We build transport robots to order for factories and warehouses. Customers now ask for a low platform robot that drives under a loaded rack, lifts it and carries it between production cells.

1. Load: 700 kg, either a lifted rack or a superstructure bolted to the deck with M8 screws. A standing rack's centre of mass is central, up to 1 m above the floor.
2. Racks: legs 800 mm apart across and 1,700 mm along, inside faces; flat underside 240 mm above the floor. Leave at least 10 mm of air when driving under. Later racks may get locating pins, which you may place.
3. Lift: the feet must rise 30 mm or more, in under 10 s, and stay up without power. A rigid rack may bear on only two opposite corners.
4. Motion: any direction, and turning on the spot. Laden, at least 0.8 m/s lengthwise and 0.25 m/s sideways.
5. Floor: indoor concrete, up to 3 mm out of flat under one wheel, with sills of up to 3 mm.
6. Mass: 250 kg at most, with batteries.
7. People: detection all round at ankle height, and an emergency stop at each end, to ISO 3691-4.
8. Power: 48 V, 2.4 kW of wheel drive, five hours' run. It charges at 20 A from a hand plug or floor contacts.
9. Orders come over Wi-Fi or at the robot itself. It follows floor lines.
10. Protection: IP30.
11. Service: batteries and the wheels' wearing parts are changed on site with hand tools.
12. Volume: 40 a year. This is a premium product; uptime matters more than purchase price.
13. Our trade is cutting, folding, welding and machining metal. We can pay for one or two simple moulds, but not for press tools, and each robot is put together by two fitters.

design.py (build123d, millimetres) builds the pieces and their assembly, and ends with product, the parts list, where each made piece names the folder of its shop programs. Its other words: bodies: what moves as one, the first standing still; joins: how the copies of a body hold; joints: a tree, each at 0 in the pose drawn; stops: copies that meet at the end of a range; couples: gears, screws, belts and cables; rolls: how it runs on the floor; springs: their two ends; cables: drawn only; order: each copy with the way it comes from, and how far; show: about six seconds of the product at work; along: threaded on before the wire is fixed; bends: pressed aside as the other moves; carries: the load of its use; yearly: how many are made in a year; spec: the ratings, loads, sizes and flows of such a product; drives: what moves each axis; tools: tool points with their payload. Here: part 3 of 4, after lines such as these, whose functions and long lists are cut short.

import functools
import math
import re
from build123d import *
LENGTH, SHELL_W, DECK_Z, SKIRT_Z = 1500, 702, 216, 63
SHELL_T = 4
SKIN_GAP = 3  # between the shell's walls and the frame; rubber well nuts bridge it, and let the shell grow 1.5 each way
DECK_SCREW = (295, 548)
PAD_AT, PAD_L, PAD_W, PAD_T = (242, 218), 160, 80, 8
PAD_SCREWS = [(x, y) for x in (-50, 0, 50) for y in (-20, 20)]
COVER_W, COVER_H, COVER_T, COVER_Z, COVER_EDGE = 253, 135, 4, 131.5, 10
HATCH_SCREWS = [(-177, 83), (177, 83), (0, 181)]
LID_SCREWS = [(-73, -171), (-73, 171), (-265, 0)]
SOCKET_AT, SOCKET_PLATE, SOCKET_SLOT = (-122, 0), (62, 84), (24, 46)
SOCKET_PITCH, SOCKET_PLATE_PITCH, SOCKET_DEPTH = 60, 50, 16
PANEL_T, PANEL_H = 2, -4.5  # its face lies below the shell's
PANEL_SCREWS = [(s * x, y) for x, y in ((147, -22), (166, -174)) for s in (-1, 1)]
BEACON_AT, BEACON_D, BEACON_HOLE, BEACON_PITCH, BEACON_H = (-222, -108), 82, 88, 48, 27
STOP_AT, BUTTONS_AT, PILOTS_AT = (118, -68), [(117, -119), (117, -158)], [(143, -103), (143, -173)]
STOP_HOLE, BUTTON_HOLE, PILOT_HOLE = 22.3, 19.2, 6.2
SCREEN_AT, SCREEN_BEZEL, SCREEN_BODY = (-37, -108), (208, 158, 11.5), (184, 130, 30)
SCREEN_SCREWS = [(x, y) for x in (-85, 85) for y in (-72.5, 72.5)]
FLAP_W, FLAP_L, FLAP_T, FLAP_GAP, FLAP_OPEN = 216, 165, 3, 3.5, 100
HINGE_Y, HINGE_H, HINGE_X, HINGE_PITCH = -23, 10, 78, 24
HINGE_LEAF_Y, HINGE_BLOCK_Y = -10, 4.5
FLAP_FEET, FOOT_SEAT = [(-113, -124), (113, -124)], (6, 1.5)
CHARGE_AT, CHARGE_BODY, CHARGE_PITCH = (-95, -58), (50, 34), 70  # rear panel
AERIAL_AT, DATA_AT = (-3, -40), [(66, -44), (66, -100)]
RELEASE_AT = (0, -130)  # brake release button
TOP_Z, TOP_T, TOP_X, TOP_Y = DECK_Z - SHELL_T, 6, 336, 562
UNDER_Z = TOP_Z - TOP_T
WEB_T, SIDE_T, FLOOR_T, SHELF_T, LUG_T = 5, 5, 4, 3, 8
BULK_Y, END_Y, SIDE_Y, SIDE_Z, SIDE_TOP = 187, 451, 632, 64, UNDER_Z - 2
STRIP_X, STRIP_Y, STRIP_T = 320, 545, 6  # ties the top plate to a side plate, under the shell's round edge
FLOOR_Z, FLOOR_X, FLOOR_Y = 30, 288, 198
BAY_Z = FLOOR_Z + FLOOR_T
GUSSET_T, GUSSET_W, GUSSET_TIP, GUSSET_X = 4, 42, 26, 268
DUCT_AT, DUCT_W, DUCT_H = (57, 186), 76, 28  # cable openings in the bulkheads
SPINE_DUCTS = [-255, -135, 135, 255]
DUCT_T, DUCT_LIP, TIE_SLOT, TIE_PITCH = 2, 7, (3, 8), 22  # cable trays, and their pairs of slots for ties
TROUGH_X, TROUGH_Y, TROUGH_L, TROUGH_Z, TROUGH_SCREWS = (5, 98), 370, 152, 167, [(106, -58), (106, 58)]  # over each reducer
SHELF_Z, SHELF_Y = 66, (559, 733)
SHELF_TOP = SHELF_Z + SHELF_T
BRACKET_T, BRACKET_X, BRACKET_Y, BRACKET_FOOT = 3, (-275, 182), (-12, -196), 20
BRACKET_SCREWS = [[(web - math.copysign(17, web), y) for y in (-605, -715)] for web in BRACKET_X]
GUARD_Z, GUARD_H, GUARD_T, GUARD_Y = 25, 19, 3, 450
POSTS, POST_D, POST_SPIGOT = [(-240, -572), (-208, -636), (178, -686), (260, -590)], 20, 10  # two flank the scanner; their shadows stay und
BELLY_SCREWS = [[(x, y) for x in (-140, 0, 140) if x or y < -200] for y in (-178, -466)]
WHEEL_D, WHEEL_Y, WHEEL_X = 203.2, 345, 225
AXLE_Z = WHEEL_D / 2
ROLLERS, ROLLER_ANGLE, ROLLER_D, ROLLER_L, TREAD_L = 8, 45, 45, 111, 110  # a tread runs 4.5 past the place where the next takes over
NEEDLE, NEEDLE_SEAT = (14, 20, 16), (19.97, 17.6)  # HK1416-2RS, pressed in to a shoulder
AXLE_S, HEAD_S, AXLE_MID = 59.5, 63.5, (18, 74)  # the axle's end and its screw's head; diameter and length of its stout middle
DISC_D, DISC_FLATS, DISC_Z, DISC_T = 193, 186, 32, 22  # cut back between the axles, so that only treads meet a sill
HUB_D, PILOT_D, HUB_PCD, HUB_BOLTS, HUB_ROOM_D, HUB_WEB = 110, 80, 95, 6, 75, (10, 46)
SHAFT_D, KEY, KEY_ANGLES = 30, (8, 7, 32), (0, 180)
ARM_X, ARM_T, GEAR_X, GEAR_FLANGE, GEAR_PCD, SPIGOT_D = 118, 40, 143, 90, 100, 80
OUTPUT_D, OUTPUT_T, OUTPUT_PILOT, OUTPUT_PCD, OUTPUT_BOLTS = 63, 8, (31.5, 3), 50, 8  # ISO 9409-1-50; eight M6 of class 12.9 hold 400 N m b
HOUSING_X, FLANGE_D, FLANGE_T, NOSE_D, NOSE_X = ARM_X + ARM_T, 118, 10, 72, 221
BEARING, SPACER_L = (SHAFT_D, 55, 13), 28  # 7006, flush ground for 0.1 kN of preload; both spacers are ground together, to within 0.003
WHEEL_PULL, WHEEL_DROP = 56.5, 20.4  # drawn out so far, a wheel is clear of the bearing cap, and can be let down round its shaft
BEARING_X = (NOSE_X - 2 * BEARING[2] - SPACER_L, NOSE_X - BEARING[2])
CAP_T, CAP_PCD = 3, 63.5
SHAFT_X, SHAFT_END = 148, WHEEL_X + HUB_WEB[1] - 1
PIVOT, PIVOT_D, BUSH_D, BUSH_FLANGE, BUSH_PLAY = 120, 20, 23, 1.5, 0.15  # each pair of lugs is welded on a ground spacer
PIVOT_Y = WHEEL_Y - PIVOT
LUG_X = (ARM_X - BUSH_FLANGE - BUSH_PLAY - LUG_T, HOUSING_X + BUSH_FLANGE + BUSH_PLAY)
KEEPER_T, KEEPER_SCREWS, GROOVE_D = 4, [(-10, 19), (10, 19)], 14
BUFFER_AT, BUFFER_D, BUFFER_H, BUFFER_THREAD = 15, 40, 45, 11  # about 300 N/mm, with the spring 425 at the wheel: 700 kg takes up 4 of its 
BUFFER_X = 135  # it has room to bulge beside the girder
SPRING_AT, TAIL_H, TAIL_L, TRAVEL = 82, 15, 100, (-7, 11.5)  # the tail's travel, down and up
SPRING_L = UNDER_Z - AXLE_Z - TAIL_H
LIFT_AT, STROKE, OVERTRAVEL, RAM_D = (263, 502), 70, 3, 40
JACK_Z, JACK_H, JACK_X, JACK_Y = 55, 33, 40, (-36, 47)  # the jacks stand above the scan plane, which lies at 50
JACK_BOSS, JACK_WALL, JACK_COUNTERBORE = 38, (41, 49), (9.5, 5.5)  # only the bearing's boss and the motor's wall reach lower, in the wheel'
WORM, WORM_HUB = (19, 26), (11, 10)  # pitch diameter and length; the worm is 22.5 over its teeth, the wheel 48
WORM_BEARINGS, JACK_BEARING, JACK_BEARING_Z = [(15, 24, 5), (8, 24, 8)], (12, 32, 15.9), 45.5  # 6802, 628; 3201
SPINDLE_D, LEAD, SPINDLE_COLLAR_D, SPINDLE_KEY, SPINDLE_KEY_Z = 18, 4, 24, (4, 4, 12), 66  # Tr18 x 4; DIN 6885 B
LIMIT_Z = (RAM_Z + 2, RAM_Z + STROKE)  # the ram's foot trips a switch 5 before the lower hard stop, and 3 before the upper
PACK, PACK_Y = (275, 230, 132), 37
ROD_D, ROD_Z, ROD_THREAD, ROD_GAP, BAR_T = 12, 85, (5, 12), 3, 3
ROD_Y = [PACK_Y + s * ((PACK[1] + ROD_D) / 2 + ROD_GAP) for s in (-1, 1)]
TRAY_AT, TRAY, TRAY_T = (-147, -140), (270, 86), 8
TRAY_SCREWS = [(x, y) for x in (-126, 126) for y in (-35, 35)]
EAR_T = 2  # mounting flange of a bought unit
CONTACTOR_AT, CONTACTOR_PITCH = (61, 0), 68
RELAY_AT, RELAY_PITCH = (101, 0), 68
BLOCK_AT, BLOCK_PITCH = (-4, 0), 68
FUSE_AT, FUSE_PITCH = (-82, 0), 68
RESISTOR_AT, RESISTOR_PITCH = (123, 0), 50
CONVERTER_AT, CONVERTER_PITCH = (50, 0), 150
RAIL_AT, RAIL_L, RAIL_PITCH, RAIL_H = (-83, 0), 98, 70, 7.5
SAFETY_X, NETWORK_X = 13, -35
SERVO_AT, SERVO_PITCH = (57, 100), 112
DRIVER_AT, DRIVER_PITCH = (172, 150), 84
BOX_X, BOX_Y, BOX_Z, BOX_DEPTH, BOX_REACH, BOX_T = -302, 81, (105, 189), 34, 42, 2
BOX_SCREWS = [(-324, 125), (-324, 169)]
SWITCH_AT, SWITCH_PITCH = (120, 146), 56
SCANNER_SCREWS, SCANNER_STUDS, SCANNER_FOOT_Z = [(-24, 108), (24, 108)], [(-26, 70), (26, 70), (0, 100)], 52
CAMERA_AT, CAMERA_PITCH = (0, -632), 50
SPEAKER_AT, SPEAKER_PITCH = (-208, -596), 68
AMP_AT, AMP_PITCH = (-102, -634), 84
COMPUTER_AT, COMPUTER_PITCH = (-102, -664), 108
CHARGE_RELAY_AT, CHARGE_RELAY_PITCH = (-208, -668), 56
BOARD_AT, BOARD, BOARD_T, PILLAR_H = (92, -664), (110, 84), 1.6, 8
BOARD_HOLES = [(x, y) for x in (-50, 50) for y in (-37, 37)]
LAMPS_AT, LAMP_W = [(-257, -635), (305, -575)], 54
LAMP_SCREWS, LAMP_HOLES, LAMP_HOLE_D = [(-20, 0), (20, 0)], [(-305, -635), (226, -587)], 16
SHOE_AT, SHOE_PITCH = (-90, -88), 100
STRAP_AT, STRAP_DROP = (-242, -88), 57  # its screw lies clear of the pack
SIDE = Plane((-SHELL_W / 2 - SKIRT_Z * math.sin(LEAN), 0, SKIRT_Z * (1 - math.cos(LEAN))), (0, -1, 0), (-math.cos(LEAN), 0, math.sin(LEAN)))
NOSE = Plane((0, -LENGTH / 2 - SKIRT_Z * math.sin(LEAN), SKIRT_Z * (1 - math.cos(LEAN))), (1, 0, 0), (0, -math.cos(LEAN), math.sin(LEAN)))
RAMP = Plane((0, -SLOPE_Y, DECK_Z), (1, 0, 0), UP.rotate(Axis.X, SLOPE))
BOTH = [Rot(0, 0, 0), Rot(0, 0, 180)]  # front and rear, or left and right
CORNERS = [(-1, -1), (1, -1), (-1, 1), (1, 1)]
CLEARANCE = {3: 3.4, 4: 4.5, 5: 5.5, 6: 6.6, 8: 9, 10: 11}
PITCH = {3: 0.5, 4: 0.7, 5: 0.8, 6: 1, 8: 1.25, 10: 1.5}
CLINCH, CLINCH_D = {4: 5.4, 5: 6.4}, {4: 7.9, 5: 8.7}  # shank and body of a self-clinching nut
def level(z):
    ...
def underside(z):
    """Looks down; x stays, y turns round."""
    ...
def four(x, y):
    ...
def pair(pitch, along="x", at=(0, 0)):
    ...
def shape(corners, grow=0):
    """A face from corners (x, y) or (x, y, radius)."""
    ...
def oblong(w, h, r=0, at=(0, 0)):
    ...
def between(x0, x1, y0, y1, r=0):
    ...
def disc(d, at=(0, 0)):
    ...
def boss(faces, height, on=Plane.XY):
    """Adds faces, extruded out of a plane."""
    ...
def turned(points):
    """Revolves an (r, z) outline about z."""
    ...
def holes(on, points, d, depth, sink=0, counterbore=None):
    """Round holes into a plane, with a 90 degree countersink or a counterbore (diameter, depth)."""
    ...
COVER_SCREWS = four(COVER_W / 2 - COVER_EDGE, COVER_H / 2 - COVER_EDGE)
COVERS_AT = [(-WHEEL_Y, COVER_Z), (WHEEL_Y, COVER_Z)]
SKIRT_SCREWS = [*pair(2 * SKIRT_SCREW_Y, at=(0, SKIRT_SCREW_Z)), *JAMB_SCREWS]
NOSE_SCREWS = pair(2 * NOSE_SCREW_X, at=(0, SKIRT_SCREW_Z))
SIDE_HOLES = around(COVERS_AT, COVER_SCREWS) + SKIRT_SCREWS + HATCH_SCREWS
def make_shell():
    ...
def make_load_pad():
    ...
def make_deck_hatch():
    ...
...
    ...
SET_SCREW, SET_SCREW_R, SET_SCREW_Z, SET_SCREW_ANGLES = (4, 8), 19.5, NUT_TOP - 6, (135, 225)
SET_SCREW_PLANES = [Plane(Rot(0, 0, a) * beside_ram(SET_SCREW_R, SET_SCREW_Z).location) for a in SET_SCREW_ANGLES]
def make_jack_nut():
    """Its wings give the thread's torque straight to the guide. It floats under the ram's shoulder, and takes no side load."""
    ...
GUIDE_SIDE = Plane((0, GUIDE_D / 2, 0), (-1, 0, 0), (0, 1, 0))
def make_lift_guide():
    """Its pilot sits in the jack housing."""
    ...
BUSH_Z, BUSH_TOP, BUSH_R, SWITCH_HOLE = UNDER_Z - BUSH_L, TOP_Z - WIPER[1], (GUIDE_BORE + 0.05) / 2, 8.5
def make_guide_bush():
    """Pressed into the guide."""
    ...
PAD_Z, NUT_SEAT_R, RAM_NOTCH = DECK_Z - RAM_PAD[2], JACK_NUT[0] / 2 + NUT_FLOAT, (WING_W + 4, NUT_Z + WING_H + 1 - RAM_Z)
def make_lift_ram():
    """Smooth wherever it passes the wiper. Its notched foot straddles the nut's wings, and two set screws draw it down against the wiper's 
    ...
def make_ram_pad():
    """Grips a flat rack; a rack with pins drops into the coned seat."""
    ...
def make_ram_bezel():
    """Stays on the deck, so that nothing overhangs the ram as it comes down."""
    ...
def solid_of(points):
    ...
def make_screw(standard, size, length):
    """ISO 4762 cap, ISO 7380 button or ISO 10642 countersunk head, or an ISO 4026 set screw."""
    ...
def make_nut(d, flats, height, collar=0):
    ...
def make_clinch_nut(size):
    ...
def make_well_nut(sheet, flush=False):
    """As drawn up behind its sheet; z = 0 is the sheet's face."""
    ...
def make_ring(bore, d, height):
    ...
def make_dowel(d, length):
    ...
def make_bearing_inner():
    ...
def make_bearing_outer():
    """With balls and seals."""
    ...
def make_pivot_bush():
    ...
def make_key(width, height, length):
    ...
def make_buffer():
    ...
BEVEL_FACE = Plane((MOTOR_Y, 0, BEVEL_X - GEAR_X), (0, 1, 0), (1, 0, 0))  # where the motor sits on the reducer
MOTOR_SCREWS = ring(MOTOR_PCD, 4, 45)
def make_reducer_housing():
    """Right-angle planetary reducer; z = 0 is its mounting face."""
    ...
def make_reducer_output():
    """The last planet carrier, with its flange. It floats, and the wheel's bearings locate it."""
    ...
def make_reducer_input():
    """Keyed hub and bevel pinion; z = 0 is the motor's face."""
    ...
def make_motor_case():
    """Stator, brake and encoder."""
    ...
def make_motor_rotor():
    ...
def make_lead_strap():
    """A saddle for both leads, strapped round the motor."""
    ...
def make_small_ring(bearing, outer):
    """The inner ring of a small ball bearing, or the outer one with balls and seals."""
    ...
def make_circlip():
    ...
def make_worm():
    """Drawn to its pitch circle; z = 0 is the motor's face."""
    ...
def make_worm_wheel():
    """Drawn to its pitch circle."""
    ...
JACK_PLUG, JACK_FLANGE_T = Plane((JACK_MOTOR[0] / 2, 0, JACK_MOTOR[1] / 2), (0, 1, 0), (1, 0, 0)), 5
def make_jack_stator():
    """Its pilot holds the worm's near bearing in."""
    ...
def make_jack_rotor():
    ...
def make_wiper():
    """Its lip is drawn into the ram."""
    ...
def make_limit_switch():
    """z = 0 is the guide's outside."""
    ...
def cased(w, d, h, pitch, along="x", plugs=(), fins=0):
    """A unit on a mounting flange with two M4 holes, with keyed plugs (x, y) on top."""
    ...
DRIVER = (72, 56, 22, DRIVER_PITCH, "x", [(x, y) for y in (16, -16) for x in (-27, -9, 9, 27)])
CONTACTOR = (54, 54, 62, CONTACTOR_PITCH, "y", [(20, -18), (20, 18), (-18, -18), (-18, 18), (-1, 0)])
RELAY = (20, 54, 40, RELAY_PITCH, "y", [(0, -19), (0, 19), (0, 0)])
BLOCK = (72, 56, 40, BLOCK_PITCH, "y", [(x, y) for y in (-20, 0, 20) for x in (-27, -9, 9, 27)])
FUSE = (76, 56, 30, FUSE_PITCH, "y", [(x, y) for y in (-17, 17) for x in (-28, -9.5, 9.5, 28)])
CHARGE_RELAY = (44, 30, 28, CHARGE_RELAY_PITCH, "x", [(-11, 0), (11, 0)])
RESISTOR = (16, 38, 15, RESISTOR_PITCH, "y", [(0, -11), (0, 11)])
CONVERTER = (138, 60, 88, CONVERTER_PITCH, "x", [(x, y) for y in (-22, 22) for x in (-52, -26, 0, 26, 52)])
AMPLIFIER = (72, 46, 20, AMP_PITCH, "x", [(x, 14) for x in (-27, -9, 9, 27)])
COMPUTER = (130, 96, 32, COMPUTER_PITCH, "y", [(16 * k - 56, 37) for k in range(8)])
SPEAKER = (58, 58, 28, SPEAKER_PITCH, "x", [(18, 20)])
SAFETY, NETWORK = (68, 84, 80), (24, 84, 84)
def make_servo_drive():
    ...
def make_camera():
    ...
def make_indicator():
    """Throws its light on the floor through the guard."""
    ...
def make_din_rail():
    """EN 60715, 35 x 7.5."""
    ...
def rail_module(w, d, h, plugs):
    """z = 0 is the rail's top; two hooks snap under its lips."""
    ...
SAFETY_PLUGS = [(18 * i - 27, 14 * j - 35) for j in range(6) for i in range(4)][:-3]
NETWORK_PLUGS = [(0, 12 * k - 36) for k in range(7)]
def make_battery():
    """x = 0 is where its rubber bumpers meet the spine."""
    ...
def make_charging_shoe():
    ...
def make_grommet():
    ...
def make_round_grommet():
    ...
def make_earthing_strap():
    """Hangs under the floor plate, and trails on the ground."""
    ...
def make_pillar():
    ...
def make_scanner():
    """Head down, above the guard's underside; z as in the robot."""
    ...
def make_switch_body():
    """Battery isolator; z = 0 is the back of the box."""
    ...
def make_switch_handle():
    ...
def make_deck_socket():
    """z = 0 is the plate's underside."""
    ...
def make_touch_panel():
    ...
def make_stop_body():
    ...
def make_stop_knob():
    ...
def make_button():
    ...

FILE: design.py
def make_pilot_lamp():
    return solid_of([(0, -14), (3, -14, 0.5), (3, 0), (3.6, 0), (3.6, 1.2, 0.8), (0, 1.2)])


def make_data_socket():
    return solid_of([(0, -18), (11, -18), (11, 0), (15, 0), (15, 20, 1.5), (0, 20)])


def make_aerial():
    return solid_of([(0, -14), (9.5, -14), (9.5, 0), (12, 0), (12, 4, 1), (5, 6), (5, 30, 2), (0, 30)])


def make_charge_socket():
    with BuildPart() as p:
        boss(oblong(85, 60, 4), 17)
        boss(oblong(85, 60, 4), 5, level(17.5))  # its lid
        boss(oblong(81, 56, 3), 1, level(17))
        boss(oblong(*CHARGE_BODY, 3), 28, underside(0))
        holes(underside(0), pair(CHARGE_PITCH), 4, 8)
    return p.part


def make_beacon_base():
    with BuildPart() as p:
        turned([(9, 0), (BEACON_D / 2, 0), (BEACON_D / 2, BEACON_H), (36, BEACON_H), (36, 4), (9, 4)])
        boss(disc(30), 14, level(4))  # lamp and sounder
        holes(level(4), pair(BEACON_PITCH), CLEARANCE[4], 4)
    return p.part


def make_beacon_lens():
    return solid_of([(33, -7), (36, -7), (36, 0), (42, 0), (42, 4, 1), (38.5, 4), (34, 22, 1), (30.5, 22, 1), (26, 12), (14, 9), (0, 8.5), (0, 6), (27, 9), (31, 16), (33, 4)])


def make_hinge_base():
    """About the pin."""
    with BuildPart() as p:
        boss(between(-18, 18, -2, 9), FOOT_L - 3.2, level(-FOOT_L))
        boss(between(-18, 18, 3.3, 9), 3.2, level(-3.2))
        for x in (-18, 9):
            boss(shape([(-2, -3.2), (3.3, -3.2), (3.3, 3, 2.6), (-2.6, 3, 2.6), (-2.6, -1)]), 9, Plane.YZ.offset(x))
        boss(disc(3), 18, Plane.YZ.offset(-9))
        holes(underside(-FOOT_L), pair(HINGE_PITCH, at=(0, -HINGE_BLOCK_Y)), 3, 8)
    return p.part


def make_hinge_leaf():
    """Its heel meets the base when the flap is open."""
    with BuildPart() as p:
        boss([between(-18, 18, -16, -4.2), between(-8.9, 8.9, -4.2, -2)], 2.5, level(-2.5))
        boss([disc(6), Rot(0, 0, FLAP_OPEN) * between(0, 4.6, 0, 1.8)], 17.8, Plane.YZ.offset(-8.9))
        holes(Plane.YZ.offset(9), [(0, 0)], 3.06, 18)
        holes(level(0), pair(HINGE_PITCH, at=(0, HINGE_LEAF_Y)), 3, 2.5)
    return p.part


# ================================================================ where things are
def spots(place, points, z=0):
    place = place.location if isinstance(place, Plane) else place
    return [place * Pos(x, y, z) for x, y in points]


def each(places, *offsets):
    return [place * step for place in places for step in offsets]


def all_spots(places, points, z=0):
    return [spot for place in places for spot in spots(place, points, z)]


def from_below(places):
    return each(places, FLIP)


FLIP = Rot(180, 0, 0)
OVER = Rot(0, 180, 0)
HANDS = [sx * sy for sx, sy in CORNERS]
DRIVES = [Plane((0, sy * WHEEL_Y, AXLE_Z), (0, sy, 0), (sx, 0, 0)).location for sx, sy in CORNERS]
WHEELS = each(DRIVES, Pos(0, 0, WHEEL_X))
GEARS = each(DRIVES, Pos(0, 0, GEAR_X))

MOTORS = [gear * BEVEL_FACE.location * Rot(0, 0, 90 * hand) for gear, hand in zip(GEARS, HANDS)]
ROLLER_PLACES = [wheel * roller_place(hand, k) for wheel, hand in zip(WHEELS, HANDS) for k in range(ROLLERS)]
DISCS = each(WHEELS, Location(), OVER)
KEEPERS = [Plane((sx * (LUG_X[1] + LUG_T), sy * PIVOT_Y, AXLE_Z), (0, sx, 0), (sx, 0, 0)).location for sx, sy in CORNERS]
LUGS, GIRDERS = ([Plane((sx * (x + LUG_T / 2) - sy * LUG_T / 2, 0, 0), (0, sy, 0), (sy, 0, 0)).location for sx, sy in CORNERS] for x in LUG_X)
GUSSETS = [Plane((sx * GUSSET_X, sy * GUSSET_Y, SIDE_Z + GUSSET_T * (sx != sy)), (sx, 0, 0), (0, 0, sx * sy)).location for sx, sy in CORNERS]
GUSSET_WEBS = [Plane((sx * (GUSSET_X + GUSSET_T / 2) - sy * GUSSET_T / 2, sy * GUSSET_Y, 0), (0, sy, 0), (sy, 0, 0)).location for sx, sy in CORNERS]
TROUGHS = [Pos(0, sy * TROUGH_Y) * Rot(0, 0, 180 * (sx < 0)) for sx, sy in CORNERS]
SPRING_POSTS, BUFFERS = (spots(level(UNDER_Z), four(x, WHEEL_Y + y)) for x, y in ((ARM_X + ARM_T / 2, SPRING_AT), (BUFFER_X, BUFFER_AT)))
LIFTS = [Pos(sx * LIFT_AT[0], sy * LIFT_AT[1]) * Rot(0, 0, 180 * (sy < 0)) for sx, sy in CORNERS]
JACK_MOTORS = [lift * motor_face(-hand).location for lift, hand in zip(LIFTS, HANDS)]
WORM_SEATS = [Pos(0, 0, -PILOT_DEPTH - WORM_BEARINGS[0][2]), Pos(0, 0, -WORM_ROOM[1])]
LIMITS = all_spots(each(LIFTS, GUIDE_SIDE.location), [(0, z) for z in LIMIT_Z])
SIDES, NOSES, RAMPS = (each(BOTH, plane.location) for plane in (SIDE, NOSE, RAMP))
PANELS = each(RAMPS, Pos(0, 0, PANEL_H))
BULKHEADS, END_BULKHEADS = (each(BOTH, Plane.XZ.offset(y).location) for y in (BULK_Y, END_Y))
SPINE = Plane.YZ.offset(-WEB_T / 2).location
SERVOS = all_spots(BULKHEADS, pair(2 * SERVO_AT[0], at=(0, SERVO_AT[1])), WEB_T)
DRIVERS = all_spots(END_BULKHEADS, pair(2 * DRIVER_AT[0], at=(0, DRIVER_AT[1])), WEB_T)
GROMMETS = all_spots(BULKHEADS + END_BULKHEADS, pair(2 * DUCT_AT[0], at=(0, DUCT_AT[1]))) + spots(SPINE, [(y, DUCT_AT[1]) for y in SPINE_DUCTS])
TRAYS = all_spots(BOTH, [TRAY_AT], BAY_Z + TRAY_T)
RAIL = TRAYS[1] * Pos(*RAIL_AT)
PACKS = each(BOTH, Pos(-WEB_T / 2, PACK_Y, BAY_Z))
RODS = all_spots(each(BOTH, Plane((-WEB_T / 2, 0, ROD_Z), (0, -1, 0), (-1, 0, 0)).location), [(-y, 0) for y in ROD_Y])
BARS = each(BOTH, Plane((-WEB_T / 2 - PACK[0], PACK_Y, ROD_Z), (0, -1, 0), (-1, 0, 0)).location)
SWITCH = BOX_PLANE.location * Pos(*SWITCH_AT)
SCANNERS = each(BOTH, SCANNER_PLACE)
CAMERAS, SPEAKERS = (all_spots(BOTH, [at], SHELF_TOP) for at in (CAMERA_AT, SPEAKER_AT))
AMP, CHARGE_SWITCH = Pos(*AMP_AT, SHELF_TOP), BOTH[1] * Pos(*CHARGE_RELAY_AT, SHELF_TOP)
PC, CONTROLLERS = BOTH[1] * Pos(*COMPUTER_AT, SHELF_TOP), all_spots(BOTH, [BOARD_AT], SHELF_TOP)
LAMPS = all_spots(BOTH, LAMPS_AT, GUARD_Z + GUARD_T)
SHOE, STRAP = Pos(*SHOE_AT, FLOOR_Z) * FLIP, Pos(*STRAP_AT, FLOOR_Z)
BEACONS = all_spots(PANELS, [BEACON_AT], -PANEL_T)
STOPS, BUTTONS, PILOTS = (all_spots(PANELS, at) for at in ([STOP_AT], BUTTONS_AT, PILOTS_AT))
SCREEN, CHARGER, AERIAL, DATA = PANELS[0] * Pos(*SCREEN_AT), PANELS[1] * Pos(*CHARGE_AT), PANELS[1] * Pos(*AERIAL_AT), spots(PANELS[1], DATA_AT)
RELEASE = PANELS[1] * Pos(*RELEASE_AT)
FLAP = RAMPS[0] * Pos(SCREEN_AT[0], HINGE_Y, HINGE_H)
HINGES = spots(FLAP, pair(2 * HINGE_X))
COVERS = all_spots(SIDES, COVERS_AT)
PADS = spots(level(TOP_Z), four(*PAD_AT))
DECK_SOCKET = Pos(*SOCKET_AT, TOP_Z)
BEHIND_PANEL = Pos(0, 0, -PANEL_T) * FLIP
SIDE_NUTS, NOSE_NUTS = (all_spots(faces, at, -SHELL_T - SKIN_GAP) for faces, at in ((SIDES, SIDE_HOLES), (NOSES, NOSE_SCREWS)))

# name: standard, thread, length, places. Screws and nuts in the wheels, drives and lifts, and all set screws, go in with removable threadlocker.
# None comes near ABS or polycarbonate: the well nuts lock their own screws, and at 0.4 N m they press the shell and the covers with about 300 N.
# The reducers' screws hold the drive's torque by friction: they are alloy steel of class 12.9, tightened to 14 N m.
SCREWS = {
    "Disc screw": ("ISO4762", 6, 25, all_spots(DISCS, HUB_SCREWS, DISC_TOP - DISC_COUNTERBORE[1])),
    "Axle screw": ("ISO7380", 6, 16, each(ROLLER_PLACES, Pos(0, 0, HEAD_S), FLIP * Pos(0, 0, HEAD_S))),
    "Hub screw": ("ISO10642", 10, 25, each(WHEELS, Pos(0, 0, DISC_TOP))),
    "Cap screw": ("ISO7380", 4, 12, all_spots(DRIVES, CAP_SCREWS, NOSE_X + CAP_T)),
    "Flange screw": ("ISO4762", 6, 16, all_spots(DRIVES, OUTPUT_SCREWS, SHAFT_X + OUTPUT_T)),
    "Reducer screw": ("ISO4762", 6, 30, all_spots(DRIVES, GEAR_SCREWS, HOUSING_X + FLANGE_T - HOUSING_COUNTERBORE[1])),
    "Motor screw": ("ISO4762", 5, 20, all_spots(MOTORS, MOTOR_SCREWS, 8)),
    "Keeper screw": ("ISO4762", 5, 10, all_spots(KEEPERS, KEEPER_SCREWS, KEEPER_T)),
    "Post screw": ("ISO10642", 8, 20, each(SPRING_POSTS, Pos(0, 0, TOP_T))),
    "Buffer screw": ("ISO10642", 8, 16, each(BUFFERS, Pos(0, 0, TOP_T))),
    "Guide screw": ("ISO10642", 5, 16, all_spots(LIFTS, GUIDE_SCREWS, TOP_Z)),
    "Jack screw": ("ISO4762", 5, 35, from_below(all_spots(LIFTS, JACK_SCREWS, JACK_Z + JACK_COUNTERBORE[1]))),
    "Jack motor screw": ("ISO4762", 5, 12, all_spots(JACK_MOTORS, JACK_MOTOR_SCREWS, JACK_FLANGE_T)),
    "Spindle foot screw": ("ISO7380", 6, 12, from_below(each(LIFTS, Pos(0, 0, JACK_BEARING_Z - 1.6)))),
    "Spindle cap screw": ("ISO10642", 8, 16, each(LIFTS, Pos(0, 0, SPINDLE_TOP + SPINDLE_CAP_T))),
    "Trough screw": ("ISO4762", 4, 6, from_below(all_spots(TROUGHS, TROUGH_SCREWS, UNDER_Z - DUCT_T))),
    "Roof screw": ("ISO7380", 4, 6, [end * spot for end in BOTH for face, points in zip(ROOF_FACES, ROOF_HOLES) for spot in spots(face, points)]),
    "Bezel screw": ("ISO10642", 4, 8, all_spots(LIFTS, BEZEL_SCREWS, DECK_Z)),
    "Nut set screw": ("ISO4026", *SET_SCREW, each(LIFTS, *[plane.location for plane in SET_SCREW_PLANES])),
    "Servo screw": ("ISO4762", 4, 6, all_spots(SERVOS, pair(SERVO_PITCH, "y"), EAR_T)),
    "Driver screw": ("ISO4762", 4, 6, all_spots(DRIVERS, pair(DRIVER_PITCH), EAR_T)),
    "Power screw": ("ISO4762", 4, 8, spots(TRAYS[0], POWER_SCREWS, EAR_T)),
    "Converter screw": ("ISO4762", 4, 8, spots(TRAYS[1], CONTROL_SCREWS[:2], EAR_T)),
    "Rail screw": ("ISO7380", 4, 8, spots(RAIL, pair(RAIL_PITCH), 1)),
    "Tray screw": ("ISO10642", 4, 10, from_below(all_spots(TRAYS, TRAY_SCREWS, -TRAY_T - FLOOR_T))),
    "Rod stud": ("ISO4026", 5, 16, each(RODS, Pos(0, 0, 16 - WEB_T))),
    "Bar screw": ("ISO4762", 5, 12, all_spots(BARS, pair(ROD_Y[1] - ROD_Y[0]), BAR_T)),
    "Box screw": ("ISO4762", 4, 10, spots(BULKHEADS[0], BOX_SCREWS, WEB_T)),
    "Switch screw": ("ISO7380", 4, 8, spots(SWITCH, pair(SWITCH_PITCH), BOX_T)),
    "Shoe screw": ("ISO4762", 4, 10, spots(SHOE, pair(SHOE_PITCH), 5)),
    "Strap screw": ("ISO7380", 4, 6, [STRAP * Pos(0, 0, -1.5) * FLIP]),
    "Unit screw": ("ISO4762", 4, 8, all_spots(CAMERAS, pair(CAMERA_PITCH), EAR_T) + all_spots(SPEAKERS, pair(SPEAKER_PITCH), EAR_T) + spots(AMP, pair(AMP_PITCH), EAR_T) + spots(PC, pair(COMPUTER_PITCH, "y"), EAR_T)
                   + spots(CHARGE_SWITCH, pair(CHARGE_RELAY_PITCH), EAR_T)),
    "Board screw": ("ISO4762", 3, 6, all_spots(CONTROLLERS, BOARD_HOLES, PILLAR_H + BOARD_T)),
    "Scanner screw": ("ISO7380", 5, 12, all_spots(each(SCANNERS, SCANNER_REAR.location), SCANNER_SCREWS)),
    "Scanner stud": ("ISO4762", 5, 25, all_spots(SCANNERS, SCANNER_STUDS, SHELF_TOP)),
    "Bracket screw": ("ISO7380", 5, 10, from_below(all_spots(BOTH, BRACKET_SCREWS[0] + BRACKET_SCREWS[1], SHELF_Z))),
    "Guard screw": ("ISO7380", 6, 12, from_below(all_spots(BOTH, POSTS, GUARD_Z))),
    "Belly screw": ("ISO7380", 4, 8, from_below(all_spots(BOTH, BELLY_SCREWS[0], FLOOR_Z - BELLY_T))),
    "Lap screw": ("ISO7380", 4, 8, from_below(all_spots(BOTH, BELLY_SCREWS[1], GUARD_Z))),
    "Indicator screw": ("ISO4762", 4, 8, all_spots(LAMPS, LAMP_SCREWS, 3)),
    "Pad screw": ("ISO10642", 6, 16, all_spots(PADS, PAD_SCREWS, PAD_T)),
    "Deck screw": ("ISO10642", 5, 20, spots(level(DECK_Z), four(*DECK_SCREW))),
    "Lid screw": ("ISO10642", 5, 10, spots(level(DECK_Z), LID_SCREWS)),
    "Socket screw": ("ISO10642", 3, 10, spots(DECK_SOCKET, pair(SOCKET_PITCH, "y") + pair(SOCKET_PLATE_PITCH), SHELL_T)),
    "Skirt screw": ("ISO10642", 5, 20, all_spots(SIDES, SKIRT_SCREWS + HATCH_SCREWS)),
    "Nose screw": ("ISO10642", 5, 20, all_spots(NOSES, NOSE_SCREWS)),
    "Cover screw": ("ISO10642", 5, 25, all_spots(COVERS, COVER_SCREWS, COVER_T)),
    "Panel screw": ("ISO7380", 5, 8, all_spots(PANELS, PANEL_SCREWS)),
    "Screen screw": ("ISO4762", 4, 8, spots(SCREEN * BEHIND_PANEL, SCREEN_SCREWS)),
    "Charger screw": ("ISO4762", 4, 8, spots(CHARGER * BEHIND_PANEL, pair(CHARGE_PITCH))),
    "Hinge screw": ("ISO4762", 3, 8, from_below(all_spots(HINGES, pair(HINGE_PITCH, at=(0, HINGE_BLOCK_Y)), -FOOT_L - PANEL_T))),
    "Flap screw": ("ISO4762", 3, 6, spots(FLAP, FLAP_SCREWS, FLAP_T + 0.5)),
    "Foot screw": ("ISO7380", 3, 8, spots(FLAP, FLAP_FEET, FLAP_T - FOOT_SEAT[1])),
    "Beacon screw": ("ISO4762", 4, 10, all_spots(BEACONS, pair(BEACON_PITCH), 4)),
}


def owners(names, count):
    """count times each copy of these pieces, at the front end and then at the rear."""
    return [f"{name}-{e}" for e in (1, 2) for name in names for _ in range(count)]


# screws that end in thin sheet get a self-clinching nut: the thickness that they clamp, and the sheet of each
BRACKETS = ["Beacon bracket", "Panel bracket"]
CLINCHED = {
    "Box screw": (WEB_T + BOX_T, ["Switch box-1"] * 2), "Unit screw": (EAR_T + SHELF_T, owners(["Shelf"], 2) * 3 + ["Shelf-2"] * 2), "Beacon screw": (4 + BRACKET_T, owners(BRACKETS[:1], 2)),
    "Indicator screw": (3 + GUARD_T, owners(["Guard plate"], 4)), "Lap screw": (GUARD_T + BELLY_T, owners(["Belly plate"], 3)),
    "Bracket screw": (SHELF_T + BRACKET_T, owners(BRACKETS, 2)), "Panel screw": (PANEL_T + BRACKET_T, owners(BRACKETS * 2, 1)),
}
CLINCH_NUTS = {size: [(place * Pos(0, 0, -grip) * FLIP, sheet) for name, (grip, sheets) in CLINCHED.items() if SCREWS[name][1] == size for place, sheet in zip(SCREWS[name][3], sheets)] for size in CLINCH}


def put(piece, places):
    return [place * piece for place in places]


def screws(name):
    return put(make_screw(*SCREWS[name][:3]), SCREWS[name][3])


if __name__ == "__main__":
    up = lambda z: Pos(0, 0, z)
    ends = lambda s: (up(s), FLIP * up(s))
    assembly = Compound(children=[
        up(UNDER_Z) * make_top_plate(),  # Top plate-1
        SPINE * make_spine(),  # Spine-1
        *put(make_bulkhead(), BULKHEADS),  # Bulkhead
        *put(make_end_bulkhead(), END_BULKHEADS),  # End bulkhead
        *put(make_side_plate(), each(SIDES, up(-SHELL_T - SKIN_GAP - SIDE_T))),  # Side plate
        *put(make_edge_strip(), each(BOTH[::-1], up(UNDER_Z - STRIP_T))),  # Edge strip
        up(FLOOR_Z) * make_floor_plate(),  # Floor plate-1
        *put(make_pivot_lug(), LUGS),  # Pivot lug
        *put(make_girder(), GIRDERS),  # Girder
        *put(make_side_gusset(), GUSSETS),  # Side gusset
        *put(make_gusset_web(), GUSSET_WEBS),  # Gusset web
        *put(make_bay_flange(), BOTH),  # Bay flange
        *put(make_cable_trough(), TROUGHS),  # Cable trough
        *put(make_pack_roof(), BOTH),  # Pack roof
        *put(make_shelf(), BOTH),  # Shelf
        *put(make_well_nut(SIDE_T), SIDE_NUTS),  # Side well nut
        *put(make_well_nut(SHELF_T), NOSE_NUTS),  # Nose well nut
        *put(make_well_nut(TOP_T, flush=True), spots(level(TOP_Z), four(*DECK_SCREW))),  # Deck well nut
        Location() * make_shell(),  # Shell-1
        *put(make_load_pad(), PADS),  # Load pad
        up(TOP_Z) * make_deck_hatch(),  # Deck hatch-1
        DECK_SOCKET * make_socket_plate(),  # Socket plate-1
        DECK_SOCKET * make_deck_socket(),  # Accessory socket-1
        SIDES[0] * up(-SHELL_T) * make_switch_hatch(),  # Switch hatch-1
        SIDES[1] * up(-SHELL_T) * make_side_hatch(),  # Side hatch-1
        *put(make_wheel_cover(), COVERS),  # Wheel cover
        *put(make_guard_plate(), each(BOTH, up(GUARD_Z))),  # Guard plate
        *put(make_guard_rim(), each(BOTH, up(GUARD_Z))),  # Guard rim
        *put(make_guard_post(), all_spots(BOTH, POSTS)),  # Guard post
        *put(make_belly_plate(), each(BOTH, up(FLOOR_Z - BELLY_T))),  # Belly plate
        *put(make_beacon_bracket(), BOTH),  # Beacon bracket
        *put(make_panel_bracket(), BOTH),  # Panel bracket
        PANELS[0] * up(-PANEL_T) * make_front_panel(),  # Front panel-1
        PANELS[1] * up(-PANEL_T) * make_rear_panel(),  # Rear panel-1
        SCREEN * make_touch_panel(),  # Touch panel-1
        FLAP * make_flap(),  # Flap-1
        *put(make_ring(3.2, 7, 0.5), spots(FLAP, FLAP_SCREWS, FLAP_T)),  # Flap washer
        *put(make_flap_foot(), spots(FLAP, FLAP_FEET, -FOOT_L)),  # Flap foot
        *put(make_hinge_base(), HINGES),  # Hinge base
        *put(make_hinge_leaf(), HINGES),  # Hinge leaf
        *put(make_stop_body(), STOPS),  # Stop body
        *put(make_stop_knob(), STOPS),  # Stop knob
        *put(make_ring(STOP_HOLE, 54, 0.6), STOPS),  # Stop collar
        *put(make_button(), BUTTONS + [RELEASE]),  # Button
        *put(make_pilot_lamp(), PILOTS),  # Pilot lamp
        *put(make_data_socket(), DATA),  # Data socket
        AERIAL * make_aerial(),  # Aerial-1
        CHARGER * make_charge_socket(),  # Charging socket-1
        *put(make_nut(22, 25, 4), each(STOPS + DATA, BEHIND_PANEL)),  # Large panel nut
        *put(make_nut(19, 22, 3), each(BUTTONS + [AERIAL, RELEASE], BEHIND_PANEL)),  # Small panel nut
        *put(make_nut(6, 8, 2), each(PILOTS, BEHIND_PANEL)),  # Lamp nut
        *put(make_clinch_nut(4), [place for place, _ in CLINCH_NUTS[4]]),  # Clinch nut M4
        *put(make_clinch_nut(5), [place for place, _ in CLINCH_NUTS[5]]),  # Clinch nut M5
        *put(make_beacon_base(), BEACONS),  # Beacon base
        *put(make_beacon_lens(), each(BEACONS, up(BEACON_H))),  # Beacon lens
        BOX_PLANE.location * make_switch_box(),  # Switch box-1
        SWITCH * make_switch_body(),  # Main switch-1
        SWITCH * make_switch_handle(),  # Switch handle-1
        *put(make_scanner(), SCANNERS),  # Scanner
        *put(make_scanner_bracket(), SCANNERS),  # Scanner bracket
        *put(make_nut(5, 8, 4.7), each(all_spots(SCANNERS, SCANNER_STUDS, SCANNER_FOOT_Z), up(BRACKET_T), FLIP)),  # Levelling nut
        *put(make_camera(), CAMERAS),  # Line camera
        *put(cased(*SPEAKER), SPEAKERS),  # Loudspeaker
        AMP * cased(*AMPLIFIER),  # Amplifier-1
        PC * cased(*COMPUTER, fins=8),  # Computer-1
        CHARGE_SWITCH * cased(*CHARGE_RELAY),  # Charging relay-1
        *put(make_controller_board(), each(CONTROLLERS, up(PILLAR_H))),  # Controller board
        *put(make_pillar(), all_spots(CONTROLLERS, BOARD_HOLES)),  # Pillar
        *put(make_indicator(), LAMPS),  # Indicator
        *put(make_servo_drive(), SERVOS),  # Servo drive
        *put(cased(*DRIVER), DRIVERS),  # Lift driver
        *put(make_grommet(), GROMMETS),  # Grommet
        *put(make_round_grommet(), all_spots(BOTH, LAMP_HOLES, SHELF_Z)),  # Round grommet
        TRAYS[0] * up(-TRAY_T) * make_power_tray(),  # Power tray-1
        TRAYS[1] * up(-TRAY_T) * make_control_tray(),  # Control tray-1
        TRAYS[0] * Pos(*CONTACTOR_AT) * cased(*CONTACTOR),  # Contactor-1
        TRAYS[0] * Pos(*BLOCK_AT) * cased(*BLOCK),  # Distribution block-1
        TRAYS[0] * Pos(*FUSE_AT) * cased(*FUSE),  # Fuse block-1
        TRAYS[0] * Pos(*RESISTOR_AT) * cased(*RESISTOR),  # Precharge resistor-1
        TRAYS[0] * Pos(*RELAY_AT) * cased(*RELAY),  # Precharge relay-1
        TRAYS[1] * Pos(*CONVERTER_AT) * cased(*CONVERTER, fins=8),  # Converter-1
        RAIL * make_din_rail(),  # Rail-1
        RAIL * Pos(SAFETY_X, 0, RAIL_H) * rail_module(*SAFETY, SAFETY_PLUGS),  # Safety controller-1
        RAIL * Pos(NETWORK_X, 0, RAIL_H) * rail_module(*NETWORK, NETWORK_PLUGS),  # Ethernet switch-1
        *put(make_battery(), PACKS),  # Battery
        *put(make_tie_rod(), RODS),  # Tie rod
        *put(make_battery_bar(), BARS),  # Battery bar
        SHOE * make_charging_shoe(),  # Charging shoe-1
        STRAP * make_earthing_strap(),  # Earthing strap-1
        *put(make_swing_arm(), each(DRIVES, up(ARM_X))),  # Swing arm
        *put(make_pivot_bush(), each(DRIVES, Pos(-PIVOT, 0, ARM_X), Pos(-PIVOT, 0, HOUSING_X) * FLIP)),  # Pivot bush
        *put(make_pivot_pin(), each(DRIVES, Pos(-PIVOT, 0, LUG_X[0]))),  # Pivot pin
        *put(make_keeper(), KEEPERS),  # Keeper
        *put(make_spring_post(), SPRING_POSTS),  # Spring post
        *put(make_spring(), each(SPRING_POSTS, up(-SPRING_L))),  # Spring
        *put(make_ring(10.5, 20, 2), each(SPRING_POSTS, up(REBOUND - 2))),  # Stop washer
        *put(make_nut(10, 16, 8.4, 3), each(SPRING_POSTS, up(REBOUND - 2) * FLIP)),  # Stop nut
        *put(make_buffer(), BUFFERS),  # Buffer
        *put(make_bearing_housing(), each(DRIVES, up(HOUSING_X))),  # Bearing housing
        *put(make_bearing_outer(), each(DRIVES, *map(up, BEARING_X))),  # Bearing outer ring
        *put(make_bearing_inner(), each(DRIVES, *map(up, BEARING_X))),  # Bearing inner ring
        *put(make_outer_spacer(), each(DRIVES, up(BEARING_X[1] - SPACER_L))),  # Outer spacer
        *put(make_inner_spacer(), each(DRIVES, up(BEARING_X[1] - SPACER_L))),  # Inner spacer
        *put(make_bearing_cap(), each(DRIVES, up(NOSE_X))),  # Bearing cap
        *put(make_locating_ring(), each(DRIVES, up(NOSE_X))),  # Locating ring
        *put(make_wheel_shaft(), each(DRIVES, up(SHAFT_X))),  # Wheel shaft
        *put(make_key(*KEY), each(DRIVES, *[up(SHAFT_X) * seat.location * up(-KEY_DEPTH) for seat in KEY_SEATS])),  # Key
        *put(make_reducer_housing(), GEARS),  # Reducer housing
        *put(make_reducer_output(), GEARS),  # Reducer output
        *put(make_reducer_input(), MOTORS),  # Reducer input
        *put(make_motor_case(), MOTORS),  # Motor stator
        *put(make_motor_rotor(), MOTORS),  # Motor rotor
        *put(make_lead_strap(), MOTORS),  # Lead strap
        *put(make_wheel_hub(), WHEELS),  # Wheel hub
        *put(make_disc_right(), DISCS[:2] + DISCS[6:]),  # Right disc
        *put(make_disc_left(), DISCS[2:6]),  # Left disc

        *put(make_dowel(6, 16), all_spots(DISCS, [DOWEL_AT], DISC_Z - 8)),  # Dowel
        *put(make_end_washer(), each(WHEELS, up(HUB_WEB[1]))),  # End washer
        *put(make_roller_core(), ROLLER_PLACES),  # Roller core
        *put(make_roller_tread(), ROLLER_PLACES),  # Roller tread
        *put(make_ring(*NEEDLE), each(ROLLER_PLACES, *ends(ROLLER_L / 2 - NEEDLE_SEAT[1]))),  # Needle bearing
        *put(make_thrust_ring(), each(ROLLER_PLACES, *ends(ROLLER_L / 2))),  # Thrust ring
        *put(make_roller_axle(), ROLLER_PLACES),  # Roller axle
        *put(make_lift_guide(), LIFTS),  # Lift guide
        *put(make_guide_bush(), LIFTS),  # Guide bush
        *put(make_wiper(), each(LIFTS, up(BUSH_TOP))),  # Wiper
        *put(make_lift_ram(), LIFTS),  # Lift ram
        *put(make_ram_pad(), each(LIFTS, up(PAD_Z))),  # Ram pad
        *put(make_ram_bezel(), each(LIFTS, up(TOP_Z))),  # Ram bezel
        *put(make_jack_housing_right(), LIFTS[::3]),  # Right jack housing
        *put(make_jack_housing_left(), LIFTS[1:3]),  # Left jack housing
        *put(make_small_ring(JACK_BEARING, True), each(LIFTS, up(JACK_BEARING_Z))),  # Spindle outer ring
        *put(make_small_ring(JACK_BEARING, False), each(LIFTS, up(JACK_BEARING_Z))),  # Spindle inner ring
        *put(make_circlip(), each(LIFTS, up(CLIP_Z))),  # Circlip
        *put(make_jack_spindle(), LIFTS),  # Jack spindle
        *put(make_key(*SPINDLE_KEY), each(LIFTS, SPINDLE_KEY_SEAT.location * Pos(-SPINDLE_KEY[2] / 2, 0, -SPINDLE_KEY_DEPTH))),  # Spindle key
        *put(make_worm_wheel(), LIFTS),  # Worm wheel
        *put(make_ring(6.4, 18, 1.6), each(LIFTS, up(JACK_BEARING_Z - 1.6))),  # Spindle washer
        *put(make_jack_nut(), LIFTS),  # Jack nut
        *put(make_spindle_cap(), each(LIFTS, up(SPINDLE_TOP))),  # Spindle cap
        *put(make_worm_shaft(), JACK_MOTORS),  # Worm shaft
        *put(make_worm(), JACK_MOTORS),  # Worm
        *put(make_dowel(*WORM_PIN), each(JACK_MOTORS, PIN_PLANE.location * up(-(WORM_HUB[0] + WORM_PIN[1]) / 2))),  # Worm pin
        *put(make_small_ring(WORM_BEARINGS[0], True), each(JACK_MOTORS, WORM_SEATS[0])),  # Near outer ring
        *put(make_small_ring(WORM_BEARINGS[0], False), each(JACK_MOTORS, WORM_SEATS[0])),  # Near inner ring
        *put(make_small_ring(WORM_BEARINGS[1], True), each(JACK_MOTORS, WORM_SEATS[1])),  # Far outer ring
        *put(make_small_ring(WORM_BEARINGS[1], False), each(JACK_MOTORS, WORM_SEATS[1])),  # Far inner ring
        *put(make_jack_stator(), JACK_MOTORS),  # Jack stator
        *put(make_jack_rotor(), JACK_MOTORS),  # Jack rotor
        *put(make_limit_switch(), LIMITS),  # Limit switch
        *screws("Disc screw"),  # Disc screw
        *screws("Axle screw"),  # Axle screw
        *screws("Hub screw"),  # Hub screw
        *screws("Cap screw"),  # Cap screw
        *screws("Flange screw"),  # Flange screw
        *screws("Reducer screw"),  # Reducer screw
        *screws("Motor screw"),  # Motor screw
        *screws("Keeper screw"),  # Keeper screw
        *screws("Post screw"),  # Post screw
        *screws("Buffer screw"),  # Buffer screw
        *screws("Guide screw"),  # Guide screw
        *screws("Jack screw"),  # Jack screw
        *screws("Jack motor screw"),  # Jack motor screw
        *screws("Spindle foot screw"),  # Spindle foot screw
        *screws("Spindle cap screw"),  # Spindle cap screw
        *screws("Trough screw"),  # Trough screw
        *screws("Roof screw"),  # Roof screw
        *screws("Bezel screw"),  # Bezel screw
        *screws("Nut set screw"),  # Nut set screw
        *screws("Servo screw"),  # Servo screw
        *screws("Driver screw"),  # Driver screw
        *screws("Power screw"),  # Power screw
        *screws("Converter screw"),  # Converter screw
        *screws("Rail screw"),  # Rail screw
        *screws("Tray screw"),  # Tray screw
        *screws("Rod stud"),  # Rod stud
        *screws("Bar screw"),  # Bar screw
        *screws("Box screw"),  # Box screw
        *screws("Switch screw"),  # Switch screw
        *screws("Shoe screw"),  # Shoe screw
        *screws("Strap screw"),  # Strap screw
        *screws("Unit screw"),  # Unit screw
        *screws("Board screw"),  # Board screw
        *screws("Scanner screw"),  # Scanner screw
        *screws("Scanner stud"),  # Scanner stud
        *screws("Bracket screw"),  # Bracket screw
        *screws("Guard screw"),  # Guard screw
        *screws("Belly screw"),  # Belly screw
        *screws("Lap screw"),  # Lap screw
        *screws("Indicator screw"),  # Indicator screw
        *screws("Pad screw"),  # Pad screw
        *screws("Deck screw"),  # Deck screw
        *screws("Lid screw"),  # Lid screw
        *screws("Socket screw"),  # Socket screw
        *screws("Skirt screw"),  # Skirt screw
        *screws("Nose screw"),  # Nose screw
        *screws("Cover screw"),  # Cover screw
        *screws("Panel screw"),  # Panel screw
        *screws("Screen screw"),  # Screen screw
        *screws("Charger screw"),  # Charger screw
        *screws("Hinge screw"),  # Hinge screw
        *screws("Flap screw"),  # Flap screw
        *screws("Foot screw"),  # Foot screw
        *screws("Beacon screw"),  # Beacon screw
    ])

# ================================================================ product
def copies(name, count=1, group=0):
    """The names of the group-th run of count copies."""
    return [f"{name}-{group * count + k + 1}" for k in range(count)]


def pick(group, **counts):
    return [c for name, count in counts.items() for c in copies(name.replace("_", " "), count, group)]


def point(place, at=(0, 0, 0)):
    return [round(v, 3) for v in (place * Pos(*at)).position]


def way(place, along=(0, 0, 1)):
    return [round(v, 6) + 0 for v in (place * Pos(*along)).position - place.position]


def step(names, direction, travel):
    return {"put": [names] if isinstance(names, str) else names, "from": list(direction), "travel": travel}


def first(*names):
    return {"put": list(names)}


def driven(name, count=None, group=0):
    """Steps that drive screws in, one for each direction."""
    _, _, length, places = SCREWS[name]
    count, ways = count or len(places), {}
    for copy, place in zip(copies(name, count, group), places[group * count:]):
        ways.setdefault(tuple(way(place)), []).append(copy)
    return [step(names, direction, length + 6) for direction, names in ways.items()]


def built(name, steps, direction=None, travel=None, path=None):
    return [{"group": name, "steps": steps}, {"put": ["@" + name], "path": path} if path else step("@" + name, direction, travel)]


def clinched(sheet):
    """A sheet, and the steps that press its nuts in."""
    ways = {}
    for size, nuts in CLINCH_NUTS.items():
        for k, (place, owner) in enumerate(nuts):
            if owner == sheet:
                ways.setdefault(tuple(way(place)), []).append(f"Clinch nut M{size}-{k + 1}")
    return [first(sheet), *[step(names, direction, 5) for direction, names in ways.items()]]


ABOVE, BELOW = (0, 0, 1), (0, 0, -1)
OUT = [(-1, 0, 0), (1, 0, 0)]
AHEAD = [(0, -1, 0), (0, 1, 0)]


def roller_steps(j):
    """The needle cups shut the axle in, so that a roller is one unit."""
    ends = [way(ROLLER_PLACES[j], along) for along in (ABOVE, BELOW)]
    steps = [first(f"Roller core-{j + 1}"), step(f"Roller tread-{j + 1}", ends[0], ROLLER_L + 4)]  # injected round the core in its mould
    steps += [step(f"Roller axle-{j + 1}", ends[0], 2 * AXLE_S + 4)]
    return steps + [step(f"{name}-{2 * j + k + 1}", end, 26) for k, end in enumerate(ends) for name in ("Needle bearing", "Thrust ring")]


def wheel_steps(i):
    out, back = way(DRIVES[i]), way(DRIVES[i], BELOW)
    outer, inner = copies("Right disc", 2, i // 3) if HANDS[i] > 0 else copies("Left disc", 2, i - 1)
    steps = [first(f"Wheel hub-{i + 1}"), step(f"Dowel-{2 * i + 1}", out, 30), step(f"Dowel-{2 * i + 2}", back, 30), step(inner, back, 40), step(outer, out, 40), *driven("Disc screw", 2 * HUB_BOLTS, i)]
    for j in range(ROLLERS * i, ROLLERS * (i + 1)):
        steps += built(f"roller {j + 1}", roller_steps(j), way(ROLLER_PLACES[j], (0, 1, 0)), 60) + driven("Axle screw", 2, j)
    return steps


def drive_steps(i):
    out, back, n = way(DRIVES[i]), way(DRIVES[i], BELOW), i + 1
    bearing = lambda k: step([f"Bearing outer ring-{2 * i + k}", f"Bearing inner ring-{2 * i + k}"], out, 70)
    gear = [first(*pick(i, Reducer_housing=1, Reducer_output=1, Reducer_input=1)), step(f"Wheel shaft-{n}", out, 20), *driven("Flange screw", OUTPUT_BOLTS, i)]
    cartridge = [first(f"Bearing housing-{n}"), bearing(1), step(f"Outer spacer-{n}", out, 60), step(f"Inner spacer-{n}", out, 60), bearing(2), step(f"Bearing cap-{n}", out, 20), *driven("Cap screw", 4, i)]
    keys = [step(key, way(DRIVES[i] * seat.location), 60) for key, seat in zip(copies("Key", 2, i), KEY_SEATS)]
    return [first(f"Swing arm-{n}"), step(f"Pivot bush-{2 * i + 1}", back, 25), step(f"Pivot bush-{2 * i + 2}", out, 25), *built(f"gear {n}", gear, back, 170),
            *built(f"cartridge {n}", cartridge, out, 130), *driven("Reducer screw", 4, i), step(f"Locating ring-{n}", out, 50), *keys,
            step(pick(i, Motor_stator=1, Motor_rotor=1), way(MOTORS[i]), 70), *driven("Motor screw", 4, i), {"put": [f"Lead strap-{n}"], "in_place": "tied"}]


def wheel_fitting(i):
    """Through the opening behind its cover, as in service: in low, up round the shaft, and onto its seat."""
    out = way(DRIVES[i])
    path = [[WHEEL_PULL * out[0], 0, 0], [0, 0, -WHEEL_DROP], [140 * out[0], 0, 0]]
    return [*built(f"wheel {i + 1}", wheel_steps(i), path=path), step(f"End washer-{i + 1}", out, 100), *driven("Hub screw", 1, i)]


def jack_of(i):
    return f"Right jack housing-{i // 3 + 1}" if HANDS[i] > 0 else f"Left jack housing-{i}"


def lift_steps(i):
    n, motor, far = i + 1, way(JACK_MOTORS[i]), way(JACK_MOTORS[i], BELOW)
    spindle = [first(f"Jack spindle-{n}"), step(f"Spindle key-{n}", way(LIFTS[i], (1, 0, 0)), 15), step(f"Worm wheel-{n}", BELOW, 40)]
    worm = [first(f"Worm shaft-{n}"), step(f"Worm-{n}", far, 55), step(f"Worm pin-{n}", ABOVE, 15), step(pick(i, Near_outer_ring=1, Near_inner_ring=1), motor, 10)]
    guide = [first(f"Lift guide-{n}"), step(f"Guide bush-{n}", ABOVE, 60)]
    return [first(jack_of(i)), step(pick(i, Far_outer_ring=1, Far_inner_ring=1), motor, 85),
            step(pick(i, Spindle_outer_ring=1, Spindle_inner_ring=1), ABOVE, 60), step(f"Circlip-{n}", ABOVE, 45), *built(f"spindle {n}", spindle, ABOVE, 60),
            step(f"Spindle washer-{n}", BELOW, 10), *driven("Spindle foot screw", 1, i), *built(f"worm {n}", worm, motor, 95), step(pick(i, Jack_stator=1, Jack_rotor=1), motor, 30),
            *driven("Jack motor screw", 4, i), step(f"Jack nut-{n}", ABOVE, 105), step(f"Spindle cap-{n}", ABOVE, 10), *driven("Spindle cap screw", 1, i),
            step(f"Lift ram-{n}", ABOVE, 110), *driven("Nut set screw", 2, i), step(f"Ram pad-{n}", ABOVE, 10), *built(f"guide {n}", guide, ABOVE, 140), *driven("Jack screw", 4, i)]


def panel_steps(e):
    out, back = way(PANELS[e]), way(PANELS[e], BELOW)
    steps = [first(("Front panel-1", "Rear panel-1")[e]), step(f"Stop collar-{e + 1}", out, 10), step(pick(e, Stop_body=1, Stop_knob=1), out, 55), step(f"Large panel nut-{e + 1}", back, 50),
             step(pick(e, Button=2, Pilot_lamp=2), out, 70), step(pick(e, Small_panel_nut=2, Lamp_nut=2), back, 50)]
    if e:
        return steps + [step(["Data socket-1", "Data socket-2", "Aerial-1", "Button-5", "Charging socket-1"], out, 70),
                        step(["Large panel nut-3", "Large panel nut-4", "Small panel nut-5", "Small panel nut-6"], back, 50), *driven("Charger screw")]
    flap = [first("Flap-1"), *[step(pick(k, Hinge_base=1, Hinge_leaf=1), back, 20) for k in (0, 1)], step(copies("Flap washer", 4), out, 10), *driven("Flap screw"),
            step(copies("Flap foot", 2), back, 20), *driven("Foot screw")]
    return steps + [step("Touch panel-1", out, 75), *driven("Screen screw"), *built("flap", flap, out, 60), *driven("Hinge screw")]


def assembly_order():
    order = [first("Top plate-1"), step(copies("Edge strip", 2), BELOW, 20), step(pick(0, Bulkhead=2, End_bulkhead=2), BELOW, 20), step(pick(0, Pivot_lug=4, Girder=4), BELOW, 190), step("Spine-1", BELOW, 190),
             *[step(f"Bay flange-{e + 1}", AHEAD[e], 130) for e in (0, 1)], *[step(f"Side plate-{e + 1}", OUT[e], 20) for e in (0, 1)],
             step(copies("Side gusset", 4), BELOW, 40), step(copies("Gusset web", 4), BELOW, 40)]
    for e in (0, 1):
        order += built(f"shelf {e + 1}", [*clinched(f"Shelf-{e + 1}"), step(copies("Guard post", 4, e), BELOW, 10)], BELOW, 70)
    order += [step("Floor plate-1", BELOW, 20), *driven("Rod stud")]
    order += [step(f"Grommet-{k + 1}", way(place), 14) for k, place in enumerate(GROMMETS)]
    order += [step(copies("Round grommet", 4), ABOVE, 160), step(copies("Cable trough", 4), BELOW, 180), *driven("Trough screw")]
    for e, (x, _, _) in enumerate(OUT):  # the bulkhead's screws come down through the top plate
        order += [{"put": [f"Pack roof-{e + 1}"], "path": [[10 * x, 30 * x, 0], [0, 0, -40], [350 * x, 0, 0]]}, *driven("Roof screw", 2, 2 * e),
                  {"put": copies("Roof screw", 2, 2 * e + 1), "path": [[0, 90 * x, 0], [0, 0, 40]]}]
    for e in (0, 1):
        order += [{"put": names, "path": [[0, 50 * AHEAD[e][1], 0], [0, 0, -160]]} for names in (copies("Servo drive", 2, e), *[copies("Servo screw", 4, e)[k::2] for k in (1, 0)])]
    order += [step(copies("Lift driver", 4), BELOW, 160), *driven("Driver screw")]
    for i in range(4):
        order += built(f"lift {i + 1}", lift_steps(i), BELOW, 200) + [step(copies("Limit switch", 2, i), way(LIMITS[2 * i]), 25)]
    order += [*driven("Guide screw"), step(pick(0, Buffer=4, Spring_post=4), BELOW, 190), *driven("Post screw"), *driven("Buffer screw"), step(copies("Spring", 4), BELOW, 190)]
    for i in range(4):
        out = way(DRIVES[i])
        order += built(f"drive {i + 1}", drive_steps(i), BELOW, 200)
        order += [step(f"Pivot pin-{i + 1}", out, 250), {"put": [f"Keeper-{i + 1}"], "path": [[0, 0, 4], [110 * out[0], 0, 0], [0, 60 * CORNERS[i][1], 0], [75 * out[0], 0, 0]]}, *driven("Keeper screw", 2, i)]
    order += [step(copies("Stop washer", 4), BELOW, 70), step(copies("Stop nut", 4), BELOW, 70)]
    order += built("power tray", [first("Power tray-1"), step(["Contactor-1", "Distribution block-1", "Fuse block-1", "Precharge relay-1", "Precharge resistor-1"], ABOVE, 20), *driven("Power screw")], path=[[0, 0, 5], [0, 40, 0], [-360, 0, 0]])
    order += built("control tray", [first("Control tray-1"), step(["Converter-1", "Rail-1"], ABOVE, 20), *driven("Converter screw"), *driven("Rail screw"),
                                    step(["Safety controller-1", "Ethernet switch-1"], ABOVE, 110)], path=[[0, 0, 5], [0, -40, 0], [360, 0, 0]])
    order += [*driven("Tray screw"), *built("main switch", [*clinched("Switch box-1"), step("Main switch-1", OUT[1], 30), *driven("Switch screw"), step("Switch handle-1", OUT[0], 65)], path=[[0, 40, 0], [-120, 0, 0]])]
    order += [{"put": copies("Box screw", 2), "path": [[0, -150, 0], [-60, 0, 0]]}]
    order += [step(["Charging shoe-1", "Earthing strap-1"], BELOW, 20), *driven("Shoe screw"), *driven("Strap screw")]
    order += [step(pick(0, Line_camera=2, Loudspeaker=2, Amplifier=1, Computer=1, Charging_relay=1, Pillar=8), ABOVE, 160), *driven("Unit screw"), step(copies("Controller board", 2), ABOVE, 150), *driven("Board screw")]
    order += [*driven("Scanner stud"), step(copies("Levelling nut", 12)[::2], BELOW, 20)]
    for e in (0, 1):
        order += built(f"scanner {e + 1}", [first(f"Scanner-{e + 1}"), step(f"Scanner bracket-{e + 1}", way(SCANNERS[e], (0, 1, 0)), 20), *driven("Scanner screw", 2, e)], BELOW, 130)
    for name in owners(BRACKETS, 1):
        order += built(name.lower(), clinched(name), ABOVE, 160)
    order += [step(copies("Levelling nut", 12)[1::2], BELOW, 20), *driven("Bracket screw")]
    for e in (0, 1):
        order += [step(copies("Tie rod", 2, e), OUT[e], 370), step(f"Battery-{e + 1}", OUT[e], 360), step(f"Battery bar-{e + 1}", OUT[e], 80)]
    order += driven("Bar screw")
    for e in (0, 1):
        guard = [*clinched(f"Guard plate-{e + 1}"), step(f"Guard rim-{e + 1}", ABOVE, 30), step(copies("Indicator", 2, e), ABOVE, 30), *driven("Indicator screw", 4, e)]
        order += built(f"belly {e + 1}", clinched(f"Belly plate-{e + 1}"), BELOW, 30) + built(f"guard {e + 1}", guard, BELOW, 60)
    order += [*driven("Guard screw"), *driven("Belly screw"), *driven("Lap screw")]
    order += built("accessory socket", [first("Socket plate-1"), step("Accessory socket-1", BELOW, 20), *driven("Socket screw", 2, 0)], ABOVE, 40) + driven("Socket screw", 2, 1)
    for e in (0, 1):
        order += [step(copies("Side well nut", len(SIDE_HOLES), e), way(SIDES[e]), 20), step(copies("Nose well nut", 2, e), way(NOSES[e]), 20)]
    order += [step(pick(0, Deck_well_nut=4, Wiper=4), ABOVE, 20), step("Shell-1", ABOVE, 170), step(pick(0, Load_pad=4, Ram_bezel=4, Deck_hatch=1), ABOVE, 20),
              *driven("Pad screw"), *driven("Bezel screw"), *driven("Deck screw"), *driven("Lid screw"), *[s for i in range(4) for s in wheel_fitting(i)]]
    for e in (0, 1):
        order += [step([("Switch hatch-1", "Side hatch-1")[e], *copies("Wheel cover", 2, e)], way(SIDES[e]), 20), *built(f"panel {e + 1}", panel_steps(e), way(PANELS[e]), 90),
                  step(f"Beacon base-{e + 1}", way(PANELS[e]), 60), *driven("Beacon screw", 2, e), step(f"Beacon lens-{e + 1}", way(PANELS[e]), 30)]
    return order + driven("Skirt screw") + driven("Nose screw") + driven("Cover screw") + driven("Panel screw")


def made(name, material, finish, **more):
    return {name: {"folder": name.lower().replace(" ", "_"), "material": material, "finish": finish, **more}}


def bought(name, what, finish, grams, material=None, **more):
    return {name: {"bought": what, "finish": finish, "grams": grams, **({"material": material} if material else {}), **more}}


def thread(d, start, end, pitch=None, male=False):
    return {"male": male, "d": d, "pitch": pitch or PITCH[d], "from": list(start), "to": list(end)}


def tapped(on, points, d, depth):
    return [thread(d, on.from_local_coords((*p, 0)), on.from_local_coords((*p, -depth))) for p in points]


ORANGE, SMOKED, POM = "#e8791e paint", "#222325 plastic", "acetal (POM)"
S355, S235, ALU, ALU_HARD, ALU_SHEET, FREE_STEEL, STAINLESS = ("structural steel S355", "mild steel S235", "aluminium 6061-T6", "aluminium 7075-T6", "aluminium 5052-H32",
                                                               "free-cutting steel 11SMnPb30", "stainless steel 304")
FRAME = ["Top plate", "Spine", "Bulkhead", "End bulkhead", "Side plate", "Edge strip", "Floor plate", "Pivot lug", "Girder", "Side gusset", "Gusset web", "Bay flange", "Shelf", "Guard post"]
REDUCER = "right-angle planetary reducer 32:1, 90 mm housing, floating output flange ISO 9409-1-50, 120 N m rated, 190 N m peak, lip seal"
MOTOR = "brushless servo motor 48 V 600 W, 1.9 N m, 3000 rpm, 24 V 2 N m spring brake for emergency stops, safety sine-cosine encoder"
LIFT_MOTOR = "brushless motor 48 V 188 W, 0.6 N m, 3000 rpm, NEMA 23 flange, keyed 8 mm shaft, Hall sensors"
WORM_SET = "worm reducer gear set 24:1, centre distance 31, module 1.75, hardened worm and bronze wheel, 9 N m in grease"
SPINDLE_BEARING, WELL_NUT = "sealed double-row angular-contact ball bearing 3201, 12x32x15.9", "rubber well nut M5 with brass insert"
MAIN_BEARING, HINGE = "sealed angular-contact ball bearing 7006, flush ground for pairing, light preload", "offset torque hinge 36 mm, 0.3 N m, with stop"
